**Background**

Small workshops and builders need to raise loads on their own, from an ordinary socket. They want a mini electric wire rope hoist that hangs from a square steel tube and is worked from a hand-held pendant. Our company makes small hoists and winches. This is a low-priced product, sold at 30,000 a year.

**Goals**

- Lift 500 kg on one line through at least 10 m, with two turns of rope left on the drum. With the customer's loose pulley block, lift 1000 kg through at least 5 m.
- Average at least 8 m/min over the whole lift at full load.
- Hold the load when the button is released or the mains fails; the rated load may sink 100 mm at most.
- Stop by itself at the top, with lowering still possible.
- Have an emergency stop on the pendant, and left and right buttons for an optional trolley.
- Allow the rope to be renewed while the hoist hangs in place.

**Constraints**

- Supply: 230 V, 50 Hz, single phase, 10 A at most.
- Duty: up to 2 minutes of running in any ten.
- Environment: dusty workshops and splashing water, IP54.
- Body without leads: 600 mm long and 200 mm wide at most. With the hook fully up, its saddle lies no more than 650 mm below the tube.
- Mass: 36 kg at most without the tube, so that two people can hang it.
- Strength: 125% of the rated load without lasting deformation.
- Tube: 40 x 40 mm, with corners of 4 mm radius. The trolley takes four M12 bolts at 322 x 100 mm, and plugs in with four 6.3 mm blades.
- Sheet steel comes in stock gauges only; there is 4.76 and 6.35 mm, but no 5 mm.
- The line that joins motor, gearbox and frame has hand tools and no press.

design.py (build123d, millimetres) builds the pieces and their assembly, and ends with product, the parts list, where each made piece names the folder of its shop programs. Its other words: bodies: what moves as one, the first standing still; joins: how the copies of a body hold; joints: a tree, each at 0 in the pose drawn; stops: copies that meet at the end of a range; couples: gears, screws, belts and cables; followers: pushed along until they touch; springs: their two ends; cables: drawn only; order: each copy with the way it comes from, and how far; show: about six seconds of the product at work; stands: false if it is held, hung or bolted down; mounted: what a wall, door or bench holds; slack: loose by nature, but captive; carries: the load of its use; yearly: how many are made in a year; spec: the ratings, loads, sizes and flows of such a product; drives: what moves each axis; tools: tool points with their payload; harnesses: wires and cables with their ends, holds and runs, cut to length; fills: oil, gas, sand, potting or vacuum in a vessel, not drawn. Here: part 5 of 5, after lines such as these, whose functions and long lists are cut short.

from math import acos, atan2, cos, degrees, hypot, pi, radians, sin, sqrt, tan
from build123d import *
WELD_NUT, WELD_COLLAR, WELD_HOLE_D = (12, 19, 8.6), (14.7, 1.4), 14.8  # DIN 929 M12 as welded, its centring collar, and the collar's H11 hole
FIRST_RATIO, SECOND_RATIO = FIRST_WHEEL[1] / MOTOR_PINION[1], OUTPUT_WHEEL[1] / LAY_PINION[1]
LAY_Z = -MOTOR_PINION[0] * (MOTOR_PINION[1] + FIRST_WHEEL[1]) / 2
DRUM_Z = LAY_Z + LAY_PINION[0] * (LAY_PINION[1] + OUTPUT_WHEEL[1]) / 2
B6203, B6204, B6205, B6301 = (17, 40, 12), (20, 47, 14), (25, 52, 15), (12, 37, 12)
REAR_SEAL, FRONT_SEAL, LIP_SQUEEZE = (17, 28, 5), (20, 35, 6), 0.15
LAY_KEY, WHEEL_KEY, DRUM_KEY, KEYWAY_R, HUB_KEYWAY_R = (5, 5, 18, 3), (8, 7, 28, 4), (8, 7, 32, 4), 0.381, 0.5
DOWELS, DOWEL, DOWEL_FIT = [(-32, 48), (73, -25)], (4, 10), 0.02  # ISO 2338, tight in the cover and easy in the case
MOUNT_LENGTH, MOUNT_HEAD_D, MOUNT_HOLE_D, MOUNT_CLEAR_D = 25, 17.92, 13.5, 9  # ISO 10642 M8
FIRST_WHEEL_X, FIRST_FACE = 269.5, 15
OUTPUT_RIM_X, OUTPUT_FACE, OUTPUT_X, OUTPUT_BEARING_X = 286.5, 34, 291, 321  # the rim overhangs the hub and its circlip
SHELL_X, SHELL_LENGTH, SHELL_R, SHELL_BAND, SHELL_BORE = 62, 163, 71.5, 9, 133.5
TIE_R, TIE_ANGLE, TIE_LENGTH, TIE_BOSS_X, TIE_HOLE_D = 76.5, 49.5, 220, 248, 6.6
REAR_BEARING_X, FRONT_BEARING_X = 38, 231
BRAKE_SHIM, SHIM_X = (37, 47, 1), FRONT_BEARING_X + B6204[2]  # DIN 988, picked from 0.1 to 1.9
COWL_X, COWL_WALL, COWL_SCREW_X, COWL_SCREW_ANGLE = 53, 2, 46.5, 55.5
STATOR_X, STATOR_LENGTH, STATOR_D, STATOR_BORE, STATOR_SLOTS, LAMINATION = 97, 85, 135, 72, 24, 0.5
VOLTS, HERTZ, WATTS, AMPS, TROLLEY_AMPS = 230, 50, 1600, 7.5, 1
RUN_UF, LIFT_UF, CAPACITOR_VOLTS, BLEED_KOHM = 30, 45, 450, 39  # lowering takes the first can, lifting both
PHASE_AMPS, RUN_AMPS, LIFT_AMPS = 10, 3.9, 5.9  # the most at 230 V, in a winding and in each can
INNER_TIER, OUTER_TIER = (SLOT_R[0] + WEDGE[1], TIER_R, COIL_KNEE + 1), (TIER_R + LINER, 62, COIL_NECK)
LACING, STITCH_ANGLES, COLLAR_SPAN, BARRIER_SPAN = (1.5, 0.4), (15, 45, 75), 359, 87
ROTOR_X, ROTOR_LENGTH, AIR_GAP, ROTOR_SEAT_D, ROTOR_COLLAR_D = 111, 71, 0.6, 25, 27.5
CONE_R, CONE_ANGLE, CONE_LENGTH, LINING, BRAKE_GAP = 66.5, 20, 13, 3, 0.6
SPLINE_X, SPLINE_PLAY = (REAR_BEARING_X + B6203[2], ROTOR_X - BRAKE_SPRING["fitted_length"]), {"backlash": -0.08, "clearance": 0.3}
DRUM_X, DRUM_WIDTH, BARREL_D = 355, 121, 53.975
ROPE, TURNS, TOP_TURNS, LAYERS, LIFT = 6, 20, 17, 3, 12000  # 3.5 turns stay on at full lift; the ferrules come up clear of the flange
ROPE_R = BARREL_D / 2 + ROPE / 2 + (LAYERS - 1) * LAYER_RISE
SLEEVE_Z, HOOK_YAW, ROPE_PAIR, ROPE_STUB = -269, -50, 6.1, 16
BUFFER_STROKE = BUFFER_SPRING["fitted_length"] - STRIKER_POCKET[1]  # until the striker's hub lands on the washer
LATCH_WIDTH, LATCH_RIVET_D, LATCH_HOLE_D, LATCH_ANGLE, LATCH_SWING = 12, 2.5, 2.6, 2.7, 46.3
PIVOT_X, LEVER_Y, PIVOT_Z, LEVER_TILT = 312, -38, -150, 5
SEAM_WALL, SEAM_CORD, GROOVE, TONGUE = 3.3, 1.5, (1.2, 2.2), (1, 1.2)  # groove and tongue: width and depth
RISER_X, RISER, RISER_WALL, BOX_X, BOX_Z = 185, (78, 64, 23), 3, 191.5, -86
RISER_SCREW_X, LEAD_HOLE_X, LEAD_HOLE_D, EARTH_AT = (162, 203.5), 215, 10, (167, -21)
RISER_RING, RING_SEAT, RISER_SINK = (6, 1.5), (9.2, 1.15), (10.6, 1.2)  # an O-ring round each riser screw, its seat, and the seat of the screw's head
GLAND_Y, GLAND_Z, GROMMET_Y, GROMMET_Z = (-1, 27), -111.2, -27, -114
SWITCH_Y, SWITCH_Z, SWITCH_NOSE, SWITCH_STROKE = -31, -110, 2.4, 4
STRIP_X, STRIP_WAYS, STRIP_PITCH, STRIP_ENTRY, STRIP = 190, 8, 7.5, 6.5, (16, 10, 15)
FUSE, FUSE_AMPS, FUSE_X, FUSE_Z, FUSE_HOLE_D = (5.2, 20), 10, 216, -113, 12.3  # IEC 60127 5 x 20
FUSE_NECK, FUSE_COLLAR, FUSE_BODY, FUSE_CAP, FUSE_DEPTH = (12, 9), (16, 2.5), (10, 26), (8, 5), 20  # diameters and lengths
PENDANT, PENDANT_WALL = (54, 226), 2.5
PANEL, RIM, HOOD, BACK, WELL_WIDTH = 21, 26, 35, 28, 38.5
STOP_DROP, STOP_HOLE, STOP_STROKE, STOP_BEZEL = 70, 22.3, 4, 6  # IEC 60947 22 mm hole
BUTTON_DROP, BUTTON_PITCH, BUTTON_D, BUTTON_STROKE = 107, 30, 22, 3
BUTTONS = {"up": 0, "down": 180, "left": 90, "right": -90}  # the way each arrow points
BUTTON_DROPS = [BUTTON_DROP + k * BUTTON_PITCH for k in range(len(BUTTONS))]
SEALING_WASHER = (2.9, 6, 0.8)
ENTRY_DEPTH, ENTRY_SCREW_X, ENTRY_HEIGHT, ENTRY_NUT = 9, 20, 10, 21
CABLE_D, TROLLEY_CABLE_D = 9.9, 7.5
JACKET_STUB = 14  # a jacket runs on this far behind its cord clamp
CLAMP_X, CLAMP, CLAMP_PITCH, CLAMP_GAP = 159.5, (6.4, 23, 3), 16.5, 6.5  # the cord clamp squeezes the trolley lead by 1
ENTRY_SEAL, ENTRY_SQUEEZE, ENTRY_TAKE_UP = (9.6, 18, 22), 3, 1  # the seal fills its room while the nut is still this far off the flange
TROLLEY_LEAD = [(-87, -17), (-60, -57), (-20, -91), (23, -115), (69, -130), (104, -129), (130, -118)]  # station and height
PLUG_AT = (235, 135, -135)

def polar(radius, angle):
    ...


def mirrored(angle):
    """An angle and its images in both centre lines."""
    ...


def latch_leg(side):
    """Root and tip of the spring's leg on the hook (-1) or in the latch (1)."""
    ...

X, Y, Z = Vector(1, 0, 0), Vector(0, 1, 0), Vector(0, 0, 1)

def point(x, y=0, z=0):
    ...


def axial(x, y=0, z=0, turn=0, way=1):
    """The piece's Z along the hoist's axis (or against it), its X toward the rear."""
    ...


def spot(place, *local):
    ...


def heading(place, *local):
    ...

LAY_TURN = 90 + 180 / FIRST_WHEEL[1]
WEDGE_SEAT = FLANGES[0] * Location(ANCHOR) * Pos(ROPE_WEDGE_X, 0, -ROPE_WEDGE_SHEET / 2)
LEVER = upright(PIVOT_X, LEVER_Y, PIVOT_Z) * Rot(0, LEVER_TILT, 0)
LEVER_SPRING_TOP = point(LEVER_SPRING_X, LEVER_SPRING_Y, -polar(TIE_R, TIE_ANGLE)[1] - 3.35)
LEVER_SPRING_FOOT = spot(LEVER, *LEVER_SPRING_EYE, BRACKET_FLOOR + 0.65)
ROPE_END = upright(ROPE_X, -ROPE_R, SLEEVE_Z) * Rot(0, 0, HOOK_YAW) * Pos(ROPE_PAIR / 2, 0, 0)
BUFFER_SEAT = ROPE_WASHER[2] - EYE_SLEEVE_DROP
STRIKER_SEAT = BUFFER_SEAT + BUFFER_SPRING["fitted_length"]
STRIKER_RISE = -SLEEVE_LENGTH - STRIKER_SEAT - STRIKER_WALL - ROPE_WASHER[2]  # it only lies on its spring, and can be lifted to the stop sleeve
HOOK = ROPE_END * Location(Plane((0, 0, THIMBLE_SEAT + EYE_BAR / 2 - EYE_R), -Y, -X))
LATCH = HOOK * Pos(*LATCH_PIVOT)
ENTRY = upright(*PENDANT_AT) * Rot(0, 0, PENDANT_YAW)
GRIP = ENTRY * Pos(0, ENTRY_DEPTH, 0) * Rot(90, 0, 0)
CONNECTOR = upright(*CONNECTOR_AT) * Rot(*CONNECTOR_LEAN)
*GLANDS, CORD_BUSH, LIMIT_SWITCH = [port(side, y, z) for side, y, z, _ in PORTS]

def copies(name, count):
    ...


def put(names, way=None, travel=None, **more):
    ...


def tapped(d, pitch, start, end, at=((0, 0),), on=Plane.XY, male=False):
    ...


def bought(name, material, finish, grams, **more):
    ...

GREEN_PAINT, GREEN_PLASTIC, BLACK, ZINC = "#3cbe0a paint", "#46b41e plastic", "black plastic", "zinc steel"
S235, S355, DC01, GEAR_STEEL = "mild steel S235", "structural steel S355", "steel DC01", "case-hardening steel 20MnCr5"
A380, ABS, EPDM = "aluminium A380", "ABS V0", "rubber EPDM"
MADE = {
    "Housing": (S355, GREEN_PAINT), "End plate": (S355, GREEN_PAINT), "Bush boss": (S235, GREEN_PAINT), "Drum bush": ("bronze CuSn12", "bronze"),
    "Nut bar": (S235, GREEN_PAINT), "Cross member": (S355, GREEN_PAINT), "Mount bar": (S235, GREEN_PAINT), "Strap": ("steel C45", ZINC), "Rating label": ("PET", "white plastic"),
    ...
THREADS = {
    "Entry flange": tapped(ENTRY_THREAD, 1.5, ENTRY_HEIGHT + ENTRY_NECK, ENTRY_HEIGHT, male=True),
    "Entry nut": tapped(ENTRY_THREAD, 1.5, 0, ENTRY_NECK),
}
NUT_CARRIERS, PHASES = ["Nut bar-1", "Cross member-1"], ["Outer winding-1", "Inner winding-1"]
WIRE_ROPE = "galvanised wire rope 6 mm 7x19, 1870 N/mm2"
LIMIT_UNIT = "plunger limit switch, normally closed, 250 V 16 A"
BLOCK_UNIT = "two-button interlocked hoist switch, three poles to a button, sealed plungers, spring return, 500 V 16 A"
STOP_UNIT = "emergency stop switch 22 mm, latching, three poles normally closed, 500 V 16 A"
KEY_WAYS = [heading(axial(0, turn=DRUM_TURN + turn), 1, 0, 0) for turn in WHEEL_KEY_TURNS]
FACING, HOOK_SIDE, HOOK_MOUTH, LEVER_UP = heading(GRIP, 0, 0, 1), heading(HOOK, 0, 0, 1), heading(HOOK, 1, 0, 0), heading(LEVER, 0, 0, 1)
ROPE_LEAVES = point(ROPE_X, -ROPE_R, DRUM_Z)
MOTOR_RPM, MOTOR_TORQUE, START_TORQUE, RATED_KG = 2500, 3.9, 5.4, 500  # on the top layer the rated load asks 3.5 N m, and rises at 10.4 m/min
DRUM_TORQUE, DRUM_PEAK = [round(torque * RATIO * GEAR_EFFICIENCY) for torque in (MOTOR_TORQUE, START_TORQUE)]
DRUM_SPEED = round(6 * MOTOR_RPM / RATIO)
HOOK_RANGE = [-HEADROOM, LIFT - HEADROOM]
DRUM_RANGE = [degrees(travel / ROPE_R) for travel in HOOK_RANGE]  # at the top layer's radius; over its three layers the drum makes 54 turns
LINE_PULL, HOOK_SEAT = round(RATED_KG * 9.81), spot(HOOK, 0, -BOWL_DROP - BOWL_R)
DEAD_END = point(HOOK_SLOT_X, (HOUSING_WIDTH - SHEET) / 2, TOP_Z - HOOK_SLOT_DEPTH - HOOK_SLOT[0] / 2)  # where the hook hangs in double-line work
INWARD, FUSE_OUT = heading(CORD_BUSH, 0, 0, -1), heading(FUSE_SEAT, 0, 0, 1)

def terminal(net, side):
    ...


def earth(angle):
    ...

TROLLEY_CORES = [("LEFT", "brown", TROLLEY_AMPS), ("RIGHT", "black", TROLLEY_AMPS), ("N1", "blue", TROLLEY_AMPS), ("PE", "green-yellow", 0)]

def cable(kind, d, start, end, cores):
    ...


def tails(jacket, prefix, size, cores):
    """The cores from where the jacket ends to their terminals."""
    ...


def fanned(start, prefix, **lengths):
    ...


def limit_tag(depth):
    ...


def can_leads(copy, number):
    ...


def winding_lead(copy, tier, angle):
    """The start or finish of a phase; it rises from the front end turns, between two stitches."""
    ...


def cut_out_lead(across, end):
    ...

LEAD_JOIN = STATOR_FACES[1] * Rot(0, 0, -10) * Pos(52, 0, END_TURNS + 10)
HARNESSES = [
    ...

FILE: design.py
    {"name": "Trolley lead", "after": "@box body",
     "ends": {"plug": {"on": "Trolley connector-1", "drawn": "Trolley connector-1", "by": "mould", "at": CONNECTOR.position, "out": heading(CONNECTOR, 0, 0, -1)},
              "box": {"by": "strip", "at": point(CLAMP_X + JACKET_STUB, GROMMET_Y, GROMMET_Z), "along": X},
              "tLEFT": terminal("LEFT", 1), "tRIGHT": terminal("RIGHT", 1), "tN1": terminal("N1", 1), "tPE": earth(60)},
     "holds": {"clamp": {"by": "Cord clamp-1", "at": point(CLAMP_X, GROMMET_Y, GROMMET_Z), "along": X, "after": "Clamp screw-2"}},
     "runs": [["plug", 357, *[point(x, GROMMET_Y, z) for x, z in TROLLEY_LEAD], "clamp", JACKET_STUB, "box"],
              *fanned("box", "t", LEFT=58, RIGHT=60, N1=76), ["box", 94, point(188, -16, -125), point(182, 5, -117), "tPE"]],
     "cables": [cable("4x1 rubber cable", TROLLEY_CABLE_D, "plug", "box", TROLLEY_CORES)],
     "wires": tails("box", "t", 1, TROLLEY_CORES)},
    {"name": "Motor leads", "after": "Terminal strip-1",
     "ends": {"inner": winding_lead("Inner winding-1", INNER_TIER, 30), "outer": winding_lead("Outer winding-1", OUTER_TIER, 30),
              "cutout": cut_out_lead(0, 1), **{f"t{net}": terminal(net, 1) for net in ("U", "Z", "N1")}},
     "holds": {"join": {"at": LEAD_JOIN.position, "along": heading(LEAD_JOIN, 0, -1, 0)},
               "gather": {"at": point(LEAD_HOLE_X, 0, -61), "along": -Z}, "split": {"at": point(LEAD_HOLE_X, 0, BOX_Z - 5.5), "along": -Z}},
     "runs": [["inner", 42, "join"], ["outer", 46, "join"], ["join", 80, "gather"], ["cutout", 51, "gather"], ["gather", 31, "split"], *fanned("split", "t", U=17, Z=17, N1=21)],
     "wires": [*tails("inner", "t", 1, [("U", "red silicone", PHASE_AMPS)]), *tails("outer", "t", 1, [("Z", "black silicone", PHASE_AMPS)]),
               *tails("cutout", "t", 1, [("N1", "blue silicone", AMPS)])]},
    *[{"name": f"Star lead {net}", "after": "Lacing-2", "ends": {"phase": winding_lead(copy, tier, 150), "cutout": cut_out_lead(across, -1)},
       "runs": [["phase", length, "cutout"]], "wires": [[net, "phase.1", "cutout.1", "1 mm2 blue silicone", PHASE_AMPS]]}
      for net, copy, tier, across, length in (("U2", "Inner winding-1", INNER_TIER, -3, 48), ("Z2", "Outer winding-1", OUTER_TIER, 3, 57))],
    {"name": "Limit wire", "after": "@box body", "ends": {"switch": limit_tag(9), "strip": terminal("U", 1)},
     "runs": [["switch", 42, "strip"]], "wires": [["U", "switch.1", "strip.1", "1 mm2 black", AMPS]]},
    *[{"name": f"Capacitor leads {net}", "after": "Clamp screw-2", "ends": {"can": can_leads(copy, number), "tU": terminal("U", -1), f"t{net}": terminal(net, 1)},
       "runs": fanned("can", "t", **lengths), "wires": tails("can", "t", 1, [("U", "white", amps), (net, "white", amps)])}
      for number, (copy, net, amps, lengths) in enumerate((("Capacitor-1", "C1", RUN_AMPS, {"U": 85, "C1": 90}), ("Lift capacitor-1", "C2", LIFT_AMPS, {"U": 110, "C2": 86})))],
]

product = {
    "name": "Mini electric wire rope hoist 500/1000 kg",
    "yearly": 30000,
    "pieces": {
        **{name: {"folder": name.lower().replace(" ", "_"), "material": material, "finish": finish, **({"threads": THREADS[name]} if name in THREADS else {})}
           for name, (material, finish) in MADE.items()},
        "Support tube": bought("square tube 40 x 40 x 2, the user's", S235, "black paint", 2670, prop=True),
        "Weld nut": bought("weld nut DIN 929 M12", S235, GREEN_PAINT, 15, threads=tapped(12, 1.75, -WELD_COLLAR[1], WELD_NUT[2])),
        "Strap bolt": {"bought": "ISO4017 M12x30"},
        "Strap washer": {"bought": "ISO7089 M12"},
        "Strap lock washer": bought("spring washer DIN 127 M12", "spring steel", ZINC, 4),
        "Tube bolt": {"bought": "ISO4017 M6x50"},
        "Tube nut": {"bought": "ISO7040 M6"},
        "Mount screw": {"bought": f"ISO10642 M8x{MOUNT_LENGTH}", "finish": ZINC},  # with a locking patch
        "Tie bolt": bought(f"motor through bolt M6x{TIE_LENGTH}, hexagon head, 8.8", "bolt steel 23MnB4", ZINC, 51, threads=tapped(6, 1, 25 - TIE_LENGTH, -TIE_LENGTH, male=True)),
        "Tie washer": {"bought": "ISO7089 M6"},
        "Tie lock washer": bought("spring washer DIN 7980 M6", "spring steel", ZINC, 0.6),
        "Case lock washer": bought("spring washer DIN 7980 M5", "spring steel", ZINC, 0.4),
        "Dowel": {"bought": "ISO2338 {}x{}".format(*DOWEL)},
        "Wave washer": bought("wave washer 33x39x0.4 for a 6203, free height 3.5, 120 N at 2", "spring steel", "blackened steel", 1, flexible=True),
        "Rear seal": bought("radial shaft seal DIN 3760 A {}x{}x{}".format(*REAR_SEAL), "rubber NBR", "black rubber", 3),
        "Front seal": bought("radial shaft seal DIN 3760 A {}x{}x{}".format(*FRONT_SEAL), "rubber NBR", "black rubber", 6),
        "Thermal switch": bought("three-pole bimetal thermal cut-out for a star point, with leads, opens at 130 C, 440 V 12 A", "PET", "white plastic", 7),
        "Lacing": bought("flat braided polyester lacing twine {} x {}".format(*LACING), "fabric", "#f0ece0 plastic", 1, flexible=True),
        "Brake shim": bought("shim ring DIN 988 {}x{}x{}".format(*BRAKE_SHIM), DC01, "steel", 5),
        "Cowl screw": {"bought": "ISO7045 M4x8", "finish": "brass"},  # with a locking patch
        "Cowl bolt": {"bought": "ISO4017 M4x8", "finish": "brass"},  # with a locking patch; under the housing, where only a spanner reaches
        "Case screw": {"bought": "ISO4762 M5x20", "finish": ZINC},
        **{f"{name} bearing {ring}": {"bought": f"BEARING {number}"} for name, number in (("Rear", 6203), ("Front", 6204), ("Drum", 6205), ("Lay", 6301))
           for ring in ("inner", "outer")},  # all are sealed, 2RS
        "Fan circlip": bought("circlip DIN 471 15", "spring steel", "blackened steel", 1, flexible=True),
        "Wheel circlip": bought("circlip DIN 471 25", "spring steel", "blackened steel", 2, flexible=True),
        "Bearing circlip": bought("circlip DIN 472 52", "spring steel", "blackened steel", 8, flexible=True),
        **{name: bought("parallel key DIN 6885 A {}x{}x{}".format(*key), "steel C45", "steel", grams)
           for name, key, grams in (("Lay key", LAY_KEY, 4), ("Wheel key", WHEEL_KEY, 11), ("Drum key", DRUM_KEY, 13))},
        "Wound rope": bought(f"{WIRE_ROPE}, 12.7 m on the drum and in its anchor", "steel wire rope", ZINC, 1750),
        "Rope eye": bought(f"{WIRE_ROPE}, its free end", "steel wire rope", ZINC, 75),  # wound rope, fall and eye are one length
        **{name: bought("oval swage ferrule EN 13411-3 for 6 mm rope", "aluminium 5052-H32", "aluminium", 11) for name in ("Stop sleeve", "Eye sleeve")},
        "Thimble": bought("rope thimble DIN 6899 for 6 mm", DC01, ZINC, 12),
        "Rope washer": {"bought": "ISO7089 M12"},
        "Latch rivet": {"bought": f"RIVET {LATCH_RIVET_D}x{LATCH_WIDTH}"},
        "Paddle screw": {"bought": "ISO7045 M4x10"},
        "Paddle nut": {"bought": "ISO10511 M4"},
        "Pivot bolt": {"bought": "ISO4017 M6x45"},
        "Pivot nut": {"bought": "ISO7040 M6"},  # run up to the ear without clamping it
        "Riser screw": {"bought": "ISO7045 M5x16"},
        "Riser O-ring": {"bought": "ORING {}x{}".format(*RISER_RING)},
        "Riser lock washer": bought("serrated lock washer DIN 6798 A M5", "spring steel", ZINC, 0.3),
        "Base screw": {"bought": "TAPPING 2.9x9.5"},
        "Earth screw": {"bought": "ISO7045 M4x8"},
        "Earth lock washer": bought("serrated lock washer DIN 6798 A M4", "spring steel", ZINC, 0.2),
        "Body screw": {"bought": "TAPPING 3.5x13"},
        "Lid screw": {"bought": "TAPPING 2.9x19"},
        "Strip screw": {"bought": "TAPPING 2.9x19"},
        "Entry screw": {"bought": "ISO7045 M3x20"},
        "Entry screw nut": {"bought": "ISO4032 M3"},
        "Pendant screw": {"bought": "TAPPING 2.9x19"},
        "Pendant washer": bought("nylon washer {}x{}x{}, tight on its screw".format(*SEALING_WASHER), "PA6", "white plastic", 0.1),
        "Pendant clamp screw": {"bought": "TAPPING 2.9x9.5"},
        "Block screw": {"bought": "TAPPING 2.9x9.5"},
        "Terminal strip": bought(f"screw terminal strip, {STRIP_WAYS} ways, 2.5 mm2, 450 V 24 A", "PA6", "white plastic", 22),
        **{name: bought(f"motor run capacitor {size} uF {CAPACITOR_VOLTS} V, potted, with two leads and a {BLEED_KOHM} kohm discharge resistor", "PP", "white plastic", grams)
           for name, size, grams in (("Capacitor", RUN_UF, 95), ("Lift capacitor", LIFT_UF, 130))},
        **{f"{name} gasket": bought(f"closed-cell EPDM sponge cord {SEAM_CORD} mm, cut to length and joined to a ring", "foam", "black rubber", 0.4) for name in ("Base", "Lid", "Pendant")},
        "Fuse holder": bought("shock-safe panel fuse holder M12x1 for 5 x 20, sealed IP67, 250 V 16 A", "PA6", BLACK, 5,
                              threads=tapped(FUSE_NECK[0], 1, 0, -FUSE_NECK[1], male=True) + tapped(FUSE_CAP[0], 1, FUSE_COLLAR[1], -FUSE_CAP[1] - 2)),
        "Holder cap": bought("sealed screw cap M8x1 of the panel holder", "PA6", BLACK, 2, threads=tapped(FUSE_CAP[0], 1, FUSE_COLLAR[1], -FUSE_CAP[1], male=True)),
        "Holder nut": bought("panel nut M12x1", "PA6", BLACK, 1, threads=tapped(FUSE_NECK[0], 1, 0, 3)),
        "Fuse": bought(f"ceramic fuse 5 x 20, time-lag, 250 V {FUSE_AMPS} A", "steatite", "white plastic", 1),
        "Holder screw": {"bought": "TAPPING 2.9x9.5"},
        "Cable gland": bought("cable gland M16x1.5 with strain relief, for 5 to 10 mm, IP68", "PA6", BLACK, 8, threads=tapped(16, 1.5, 0, -8, male=True)),
        "Gland nut": bought("gland locknut M16x1.5", "PA6", BLACK, 1, threads=tapped(16, 1.5, 0, 4.5)),
        "Cord bush": bought("sealing grommet for a 10 mm hole", EPDM, "black rubber", 1),
        "Clamp screw": {"bought": "TAPPING 2.9x9.5"},
        "Limit switch": bought(LIMIT_UNIT, "PA6", BLACK, 10, threads=tapped(10, 0.75, SWITCH_NOSE, -SEAM_WALL, male=True)),
        "Limit plunger": bought(LIMIT_UNIT, "acetal (POM)", BLACK, 1),
        "Limit switch nut": bought("panel nut M10x0.75", "brass C360", "blackened steel", 1, threads=tapped(10, 0.75, 0, 2)),
        "Switch block": bought(BLOCK_UNIT, "bakelite", BLACK, 45),
        "Switch plunger": bought(BLOCK_UNIT, "acetal (POM)", "white plastic", 1),
        "Stop switch": bought(STOP_UNIT, "PA6", BLACK, 35, threads=tapped(22, 1.5, STOP_BEZEL, -PENDANT_WALL, male=True)),
        "Stop mushroom": bought(STOP_UNIT, "PA6", "#b41e2d plastic", 8),
        "Stop nut": bought("bezel nut M22x1.5", "PA6", BLACK, 2, threads=tapped(22, 1.5, 0, STOP_BEZEL)),
        "Trolley connector": bought("four-way socket with shrouded female 6.3 contacts, finger-safe, 250 V 10 A", "PA6", "#ebe8dc plastic", 12),
        "Mains plug": bought("moulded earthed mains plug CEE 7/7, 250 V 16 A", "PVC", BLACK, 45),
    },
    "bodies": {
        "frame": ["Housing-1"],
        "rotor": ["Rotor shaft-1", "Rotor core-1", "Pole stack-1", "Rotor cage-1", "Brake spring-1", "Rear bearing inner-1", "Front bearing inner-1", "Fan-1", "Fan circlip-1"],
        "brake": ["Brake disc-1", "Brake lining-1"],
        "layshaft": ["Layshaft-1", "Lay key-1", "First wheel-1", *copies("Lay bearing inner", 2)],
        "drum": ["Drum shaft-1", *copies("Wheel key", 2), *copies("Drum key", 2), "Output wheel-1", "Wheel circlip-1", "Drum bearing inner-1", "Drum barrel-1",
                 *copies("Drum flange", 2), "Wound rope-1", "Rope wedge-1"],
        "hook": ["Rope eye-1", "Thimble-1", "Stop sleeve-1", "Eye sleeve-1", "Rope washer-1", "Buffer spring-1", "Hook-1", "Latch spring-1"],  # the hook swings in the thimble
        "striker": ["Striker-1", "Rope washer-2"],
        "latch": ["Hook latch-1", "Latch rivet-1"],
        "lever": ["Lever bracket-1", "Lever paddle-1", "Limit loop-1", *copies("Paddle screw", 2), *copies("Paddle nut", 2), *copies("Pivot spacer", 2), "Pivot bolt-1", "Pivot nut-1"],
        "limit plunger": ["Limit plunger-1"],
        "mains plug": ["Mains plug-1"],
        "trolley plug": ["Trolley connector-1"],
        "pendant": ["Pendant front-1", "Pendant back-1", *copies("Pendant screw", 6), *copies("Switch block", 2), *copies("Block screw", 4), "Stop switch-1", "Stop nut-1",
                    "Pendant gasket-1", *copies("Button seal", 4), "Entry flange-1", "Entry gasket-1", "Entry seal-1", "Entry nut-1", *copies("Entry screw", 2), *copies("Entry screw nut", 2),
                    "Cord clamp-2", *copies("Pendant clamp screw", 2), *copies("Pendant washer", 6)],
        "stop button": ["Stop mushroom-1"],
        **{f"{name} button": [f"Button-{k}", f"Switch plunger-{k}"] for k, name in enumerate(BUTTONS, 1)},
    },
    "joins": [
        ["End plate-1", "Housing-1", "weld"], ["Bush boss-1", "End plate-1", "weld"], *[[bar, "Housing-1", "weld"] for bar in (*NUT_CARRIERS, *copies("Mount bar", 2))],  # MIG
        *[[nut, NUT_CARRIERS[k // 2], "weld"] for k, nut in enumerate(copies("Weld nut", 4))],  # projection welds
        *[[strap, "Support tube-1", "rests"] for strap in copies("Strap", 2)],
        ["Drum bush-1", "Bush boss-1", "press"], ["Rating label-1", "Housing-1", "glue"],
        ["Stator core-1", "Motor shell-1", "press"], *[[lacing, phase, "tie"] for lacing in copies("Lacing", 2) for phase in PHASES],
        *[[f"Slot {kind}-{k + 1}", PHASES[2 * k // STATOR_SLOTS], "glue"] for kind in ("liner", "wedge") for k in range(STATOR_SLOTS)],  # varnish
        *[[liner, "Stator core-1", "glue"] for liner in copies("Slot liner", STATOR_SLOTS)], *[[film, PHASES[0], "glue"] for film in copies("Phase barrier", 4)],  # varnish
        *[[piece, phase, "glue"] for piece in ("Thermal switch-1", *copies("Phase collar", 2)) for phase in PHASES],  # varnish
        ["Rear seal-1", "Rear shield-1", "press"], ["Front seal-1", "Front cover-1", "press"], *[[pin, "Front cover-1", "press"] for pin in copies("Dowel", 2)],
        *[["Rotor cage-1", stack, "overmould"] for stack in ("Rotor core-1", "Pole stack-1")], ["Rotor shaft-1", "Rotor core-1", "press"], ["Brake lining-1", "Brake disc-1", "glue"],
        ["Rear bearing inner-1", "Rotor shaft-1", "press"], ["Front bearing inner-1", "Rotor shaft-1", "press"],
        ["Lay bearing inner-1", "Layshaft-1", "press"], ["First wheel-1", "Layshaft-1", "press"], ["Lay bearing outer-2", "Gear case-1", "press"],
        ["Drum bearing inner-1", "Drum shaft-1", "press"], ["Drum bearing outer-1", "Gear case-1", "press"], ["Output wheel-1", "Drum shaft-1", "press"],
        *[[flange, "Drum barrel-1", "weld"] for flange in copies("Drum flange", 2)],  # MIG, a 3 mm fillet on each side
        ["Wound rope-1", "Drum barrel-1", "linked"], ["Wound rope-1", "Rope wedge-1", "tie"],
        *[[ferrule, "Rope eye-1", "crimp"] for ferrule in ("Stop sleeve-1", "Eye sleeve-1")], ["Rope eye-1", "Thimble-1", "tie"], ["Hook-1", "Thimble-1", "linked"],
        ["Limit loop-1", "Lever bracket-1", "weld"],  # MIG
        *[[f"Button-{k}", f"Switch plunger-{k}", "press"] for k in range(1, 5)],  # the fit only centres the cap, which its flange keeps in
        ["Cord bush-1", "Box body-1", "snap"], ["Lead grommet-1", "Terminal riser-1", "press"], ["Capacitor pad-1", "Box body-1", "glue"],
    ],
    "joints": [
        {"name": "motor", "type": "hinge", "on": "frame", "moves": "rotor", "at": point(ROTOR_X), "axis": X},
        {"name": "brake", "type": "slide", "on": "rotor", "moves": "brake", "at": point(SHELL_X), "axis": X, "range": [0, BRAKE_GAP]},  # drawn open by the motor's flux
        {"name": "layshaft", "type": "hinge", "on": "frame", "moves": "layshaft", "at": point(FIRST_WHEEL_X, 0, LAY_Z), "axis": X},
        {"name": "drum", "type": "hinge", "on": "frame", "moves": "drum", "at": point(DRUM_X, 0, DRUM_Z), "axis": X, "range": DRUM_RANGE},
        {"name": "hook", "type": "cord", "on": "frame", "moves": "hook", "at": ROPE_LEAVES, "axis": -Z, "range": HOOK_RANGE},  # the fall also wanders along the drum
        {"name": "striker", "type": "slide", "on": "hook", "moves": "striker", "at": spot(ROPE_END, 0, 0, STRIKER_SEAT), "axis": -Z, "range": [-STRIKER_RISE, BUFFER_STROKE]},
        {"name": "latch", "type": "hinge", "on": "hook", "moves": "latch", "at": LATCH.position, "axis": -HOOK_SIDE, "range": [0, LATCH_SWING]},
        {"name": "lever", "type": "hinge", "on": "frame", "moves": "lever", "at": LEVER.position, "axis": -Y, "range": [0, LEVER_TILT]},
        {"name": "limit plunger", "type": "slide", "on": "frame", "moves": "limit plunger", "at": LIMIT_SWITCH.position, "axis": heading(LIMIT_SWITCH, 0, 0, -1), "range": [0, SWITCH_STROKE]},
        *[{"name": name, "type": "ball", "on": "frame", "moves": name, "at": at, "axis": axis, "range": [-10, 10], "slack": True}  # each dangles, and goes as far as its cable reaches
          for name, at, axis in (("pendant", spot(ENTRY, 0, 0, ENTRY_HEIGHT + ENTRY_TAKE_UP + ENTRY_NUT), Z), ("mains plug", point(*PLUG_AT), X),
                                 ("trolley plug", CONNECTOR.position, heading(CONNECTOR, 0, 0, 1)))],
        {"name": "stop", "type": "slide", "on": "pendant", "moves": "stop button", "at": spot(GRIP, 0, -STOP_DROP, PANEL), "axis": -FACING, "range": [0, STOP_STROKE]},
        *[{"name": name, "type": "slide", "on": "pendant", "moves": f"{name} button", "at": spot(GRIP, 0, -drop, PANEL), "axis": -FACING, "range": [0, BUTTON_STROKE]}
          for name, drop in zip(BUTTONS, BUTTON_DROPS)],
    ],
    "stops": [
        {"joint": "brake", "at": 0, "between": ["Brake lining-1", "Rear shield-1"]},
        {"joint": "brake", "at": BRAKE_GAP, "between": ["Brake disc-1", "Pole stack-1"]},
        {"joint": "striker", "at": -STRIKER_RISE, "between": ["Rope washer-2", "Stop sleeve-1"]},
        {"joint": "striker", "at": BUFFER_STROKE, "between": ["Striker-1", "Rope washer-1"]},
        {"joint": "latch", "at": 0, "between": ["Hook latch-1", "Hook-1"]},
        {"joint": "latch", "at": LATCH_SWING, "between": ["Hook latch-1", "Hook-1"]},
        {"joint": "lever", "at": 0, "between": ["Lever bracket-1", "Gear case-1"]},
        {"joint": "lever", "at": LEVER_TILT, "between": ["Lever paddle-1", "Limit switch-1"]},
        *[{"joint": name, "at": end, "between": [f"Button-{k + 1}", other]} for k, name in enumerate(BUTTONS)
          for end, other in ((0, "Pendant front-1"), (BUTTON_STROKE, f"Switch block-{k // 2 + 1}"))],
    ],
    "couples": [
        {"follows": "layshaft", "drive": "drum", "ratio": -SECOND_RATIO, "between": ["Layshaft-1", "Output wheel-1"]},
        {"follows": "motor", "drive": "layshaft", "ratio": -FIRST_RATIO, "between": ["Rotor shaft-1", "First wheel-1"]},
        {"follows": "hook", "drive": "drum", "ratio": radians(ROPE_R), "drum": "Wound rope-1"},  # on the top layer; 26% less on the first
    ],
    "followers": [
        {"joint": "lever", "between": ["Limit loop-1", "Striker-1"], "toward": -1},
        {"joint": "limit plunger", "between": ["Limit plunger-1", "Lever paddle-1"], "toward": -1},
    ],
    "springs": [
        {"copy": "Brake spring-1", "from": ["brake", point(SPLINE_X[1])], "to": ["rotor", point(ROTOR_X)]},
        {"copy": "Buffer spring-1", "from": ["hook", spot(ROPE_END, 0, 0, BUFFER_SEAT)], "to": ["striker", spot(ROPE_END, 0, 0, STRIKER_SEAT)]},  # it stays behind when the striker is lifted
        {"copy": "Latch spring-1", "from": ["hook", spot(LATCH, *latch_leg(-1)[1])], "to": ["latch", spot(LATCH, *latch_leg(1)[1])]},
        {"copy": "Lever spring-1", "from": ["lever", LEVER_SPRING_FOOT], "to": ["frame", LEVER_SPRING_TOP]},
    ],
    "drives": [{"joint": "drum", "by": ["Inner winding-1", "Rotor cage-1"], "rated": DRUM_TORQUE, "peak": DRUM_PEAK, "speed": DRUM_SPEED, "brake": True}],
    "tools": [{"on": "Hook-1", "at": HOOK_SEAT, "payload_kg": RATED_KG}],
    "carries": [{"on": ["Hook-1"], "newtons": LINE_PULL}],
    "fills": [{"in": "Gear case-1", "of": "lithium grease", "litres": 0.16}],
    "cables": [{"d": ROPE, "finish": ZINC, "through": [["frame", ROPE_LEAVES, -Z], ["hook", spot(ROPE_END, -ROPE_PAIR / 2, 0, ROPE_STUB), -Z]]}],
    "harnesses": HARNESSES,
    "order": [
        {"group": "nut bar", "steps": [put("Nut bar-1"), put(copies("Weld nut", 4)[:2], -Z, 20)]},
        {"group": "cross member", "steps": [put("Cross member-1"), put(copies("Weld nut", 4)[2:], -Z, 30)]},
        {"group": "frame", "steps": [
            put("Housing-1"), put(copies("Mount bar", 2), -Z, 110), put("@nut bar", -Z, 110), put("@cross member", -Z, 110), put("End plate-1", X, 30),
            put("Bush boss-1", X, 20), put("Drum bush-1", -X, 30), put("Rating label-1", -Y, 10)]},
        {"group": "stator", "steps": [
            put("Stator core-1"), put(copies("Slot liner", STATOR_SLOTS), X, 100), put("Outer winding-1", in_place="wound"),
            put(copies("Phase barrier", 4)[:2], -X, 25), put(copies("Phase barrier", 4)[2:], X, 25), put("Phase collar-1", -X, 25), put("Phase collar-2", X, 25),
            put("Inner winding-1", in_place="wound"), put(copies("Slot wedge", STATOR_SLOTS), X, 125), put("Thermal switch-1", X, 15), put(copies("Lacing", 2), in_place="tied"),
            put("Motor shell-1", X, 170)]},
        {"group": "shield", "steps": [put("Rear shield-1"), put("Rear seal-1", X, 45), put("Wave washer-1", X, 40)]},
        {"group": "brake", "steps": [put("Brake disc-1"), put("Brake lining-1", -X, 30)]},
        {"group": "rotor", "steps": [
            put("Rotor core-1"), put("Pole stack-1", -X, 20), put("Rotor cage-1", X, 110),  # the cage is cast in place
            put("Rotor shaft-1", X, 210), put("Brake spring-1", -X, 120), put("@brake", -X, 120),
            put(["Rear bearing inner-1", "Rear bearing outer-1"], -X, 50), put(["Front bearing inner-1", "Front bearing outer-1"], X, 55)]},
        {"group": "layshaft", "steps": [
            put("Layshaft-1"), put("Lay key-1", heading(axial(0, turn=LAY_TURN), 1, 0, 0), 15), put("First wheel-1", -X, 50),
            put(["Lay bearing inner-1", "Lay bearing outer-1"], -X, 20)]},
        {"group": "drum", "steps": [
            put("Drum flange-1"), put("Drum barrel-1", X, 20), put("Drum flange-2", X, 20),
            put("Rope wedge-1", heading(WEDGE_SEAT, 1, 0, 0), 90), put("Wound rope-1", in_place="wound")]},  # the made-up rope is wound on last, under power
        {"group": "gearbox", "steps": [
            put("Gear case-1"), put(["Lay bearing inner-2", "Lay bearing outer-2"], -X, 80), put(["Drum bearing inner-1", "Drum bearing outer-1"], -X, 80),
            put("Bearing circlip-1", -X, 70), put("Drum shaft-1", X, 60),  # a sleeve backs the 6205's inner ring
            *[put(key, path=[way * 6, -X * 70]) for key, way in zip(copies("Wheel key", 2), KEY_WAYS)], put(copies("Drum key", 2), KEY_WAYS[0], 15),
            put("Output wheel-1", -X, 70), put("Wheel circlip-1", -X, 40), put("@layshaft", -X, 80)]},
        {"group": "lever", "steps": [
            put("Lever bracket-1"), put("Limit loop-1", -LEVER_UP, 20), put("Lever paddle-1", -LEVER_UP, 20), put(copies("Paddle screw", 2), -LEVER_UP, 15),
            put(copies("Paddle nut", 2), LEVER_UP, 15)]},
        {"group": "hook", "steps": [
            put("Hook-1"), put("Latch spring-1", HOOK_MOUTH, 30),
            put("Hook latch-1", path=[heading(HOOK, 4, 12, 0), HOOK_MOUTH * 35]), put("Latch rivet-1", HOOK_SIDE, 20),
            put("Thimble-1", in_place="opened"), put("Rope eye-1", in_place="threaded"), put("Eye sleeve-1", Z, 210), put("Rope washer-1", Z, 180),
            put("Buffer spring-1", Z, 180), put("Striker-1", Z, 110), put("Rope washer-2", Z, 90), put("Stop sleeve-1", Z, 55)]},

        {"group": "pendant", "steps": [
            put("Pendant front-1"), put(copies("Button", 4), -FACING, 35), put(copies("Button seal", 4), -FACING, 35),
            *[put([f"Switch block-{k}", f"Switch plunger-{2 * k - 1}", f"Switch plunger-{2 * k}"], -FACING, 35) for k in (1, 2)],
            put(copies("Block screw", 4), -FACING, 35), put("Stop switch-1", -FACING, 40), put("Stop nut-1", FACING, 30), put("Stop mushroom-1", FACING, 30),
            put("Entry gasket-1", Z, 10), put("Entry flange-1", Z, 10), put(copies("Entry screw", 2), Z, 35), put(copies("Entry screw nut", 2), path=[-Z * 8, -FACING * 20]),
            put("Entry seal-1", Z, 25), put("Entry nut-1", Z, 30), put("Cord clamp-2", -FACING, 30), put(copies("Pendant clamp screw", 2), -FACING, 30),
            put("Pendant gasket-1", -FACING, 30), put("Pendant back-1", -FACING, 30), put(copies("Pendant washer", 6), -FACING, 40), put(copies("Pendant screw", 6), -FACING, 40)]},
        {"group": "riser", "steps": [put("Terminal riser-1"), put(copies("Riser O-ring", 2), Z, 20)]},
        {"group": "box body", "steps": [
            put("Box body-1"), put(copies("Cable gland", 2), -INWARD, 20), put(copies("Gland nut", 2), INWARD, 10), put("Cord bush-1", -INWARD, 15),
            put(["Limit switch-1", "Limit plunger-1"], path=[heading(LIMIT_SWITCH, 0, 0, -12), -Z * 55]), put("Limit switch nut-1", heading(LIMIT_SWITCH, 0, 0, 1), 15),
            put("Capacitor pad-1", -Z, 25), put("Fuse holder-1", FUSE_OUT, 45), put("Holder nut-1", path=[-FUSE_OUT * 27, -Z * 55]), put("Fuse-1", FUSE_OUT, 45), put("Holder cap-1", FUSE_OUT, 45)]},
        put("Front cover-1"), put(copies("Dowel", 2), X, 20), put("Front seal-1", -X, 40), put("Brake shim-1", -X, 40),
        put("@stator", -X, 60), put("@rotor", -X, 240), put("@shield", -X, 70),
        put(copies("Tie washer", 4), -X, 20), put(copies("Tie lock washer", 4), -X, 20), put(copies("Tie bolt", 4), -X, 230),
        put("Fan-1", -X, 30), put("Fan circlip-1", -X, 20), put("Fan cowl-1", -X, 65),
        *[put(screw, Vector(0, *polar(1, angle)), 15) for screw, angle in zip(copies("Cowl bolt", 2) + copies("Cowl screw", 2), mirrored(COWL_SCREW_ANGLE))],
        put("Gasket-1", X, 30), put("@gearbox", X, 45), put(copies("Case lock washer", 6), X, 25), put(copies("Case screw", 6), X, 25),
        put("@drum", X, 165), put("@frame", path=[X * 30, Z * 200]), put(copies("Mount screw", 4), Z, 25),
        put("@lever", -Z, 30), put(copies("Pivot spacer", 2), X, 25), put("Pivot bolt-1", Y, 50), put("Pivot nut-1", -Y, 15), put("Lever spring-1", -Y, 30),
        put("@riser", -Z, 30), put(copies("Riser lock washer", 2), -Z, 20), put(copies("Riser screw", 2), -Z, 25),
        put("Riser gasket-1", -Z, 20), put("Box base-1", -Z, 20), put(copies("Base screw", 4), -Z, 35),
        put("Lead grommet-1", -Z, 40), put("Earth lock washer-1", -Z, 20), put("Earth screw-1", -Z, 25), put("Base gasket-1", -Z, 20),
        put("Terminal strip-1", -Z, 20), put(copies("Strip screw", 2), -Z, 30), put("@box body", -Z, 30), put(copies("Body screw", 2), -Z, 65),
        put("Cord clamp-1", -Z, 45), put(copies("Clamp screw", 2), -Z, 45),
        put(["Capacitor-1", "Lift capacitor-1"], -Z, 30), put("Capacitor clamp-1", -Z, 30), put("Holder screw-1", -Z, 30),
        put("Lid gasket-1", -Z, 30), put("Box lid-1", -Z, 30), put(copies("Lid screw", 4), -Z, 40),
        put("@hook", -Z, 50), put("@pendant", -Z, 50), put(["Trolley connector-1", "Mains plug-1"], Y, 30),  # each comes on its rope or cable
        put("Support tube-1", Z, 30), put(copies("Strap", 2), Z, 80), put(copies("Strap washer", 4), Z, 20), put(copies("Strap lock washer", 4), Z, 20),
        put(copies("Strap bolt", 4), Z, 35),
        put(copies("Tube bolt", 2), -Y, 60), put(copies("Tube nut", 2), Y, 15),
    ],
    "show": [
        {"move": {"down": BUTTON_STROKE, "brake": BRAKE_GAP}, "seconds": 0.3},
        {"move": {"drum": DRUM_SPEED}, "seconds": 1, "steady": True},
        {"move": {"down": 0, "brake": 0}, "seconds": 0.3},
        {"move": {"latch": LATCH_SWING}, "seconds": 0.5},
        {"move": {"latch": 0}, "seconds": 0.3},
        {"move": {"up": BUTTON_STROKE, "brake": BRAKE_GAP}, "seconds": 0.3},
        {"move": {"drum": DRUM_RANGE[0]}, "seconds": 1.9, "steady": True},
        {"move": {"up": 0, "brake": 0}, "seconds": 0.3},
        {"move": {"stop": STOP_STROKE}, "seconds": 0.5},
    ],
    "stands": False,
    "mounted": ["Support tube-1"],
    "spec": {
        "grams": 28000,
        "size": [645, None, 810],  # with the leads, pendant and hook as they hang
        "volts": VOLTS, "watts": WATTS, "ip": 54,
        "work": [{"drive": "drum", "by": "motor", "out": "hook", "travel": LIFT, "newtons": LINE_PULL, "rated": 1000 * DRUM_TORQUE}],
        "loads": [{"on": "Hook-1", "newtons": LINE_PULL, "way": -Z, "at": HOOK_SEAT}, {"joint": "drum", "newton_metres": round(LINE_PULL * ROPE_R / 1000)},
                  {"on": "Housing-1", "newtons": LINE_PULL, "way": -Z, "at": DEAD_END}],
        "mates": [
            ["Weld nut-1", "M12"],
            ["Rotor shaft-1", "shaft seat 6203", point(SPLINE_X[0]), -X], ["Rear shield-1", "housing seat 6203", point(REAR_BEARING_X), X],
            ["Rotor shaft-1", "shaft seat 6204", point(FRONT_BEARING_X), X], ["Front cover-1", "housing seat 6204", point(FRONT_BEARING_X + B6204[2]), -X],
            ["Drum shaft-1", "shaft seat 6205", point(OUTPUT_BEARING_X + B6205[2], 0, DRUM_Z), -X],
            ["Gear case-1", "housing seat 6205", point(OUTPUT_BEARING_X + B6205[2], 0, DRUM_Z), -X],
            ["Drum shaft-1", "keyed shaft 25"], ["Output wheel-1", "keyed hub 25"], ["Drum barrel-1", "keyed hub 25"], ["First wheel-1", "keyed hub 14"],
            ["Pendant front-1", "22 hole", spot(GRIP, 0, -STOP_DROP, PANEL), FACING],
        ],
    },
}
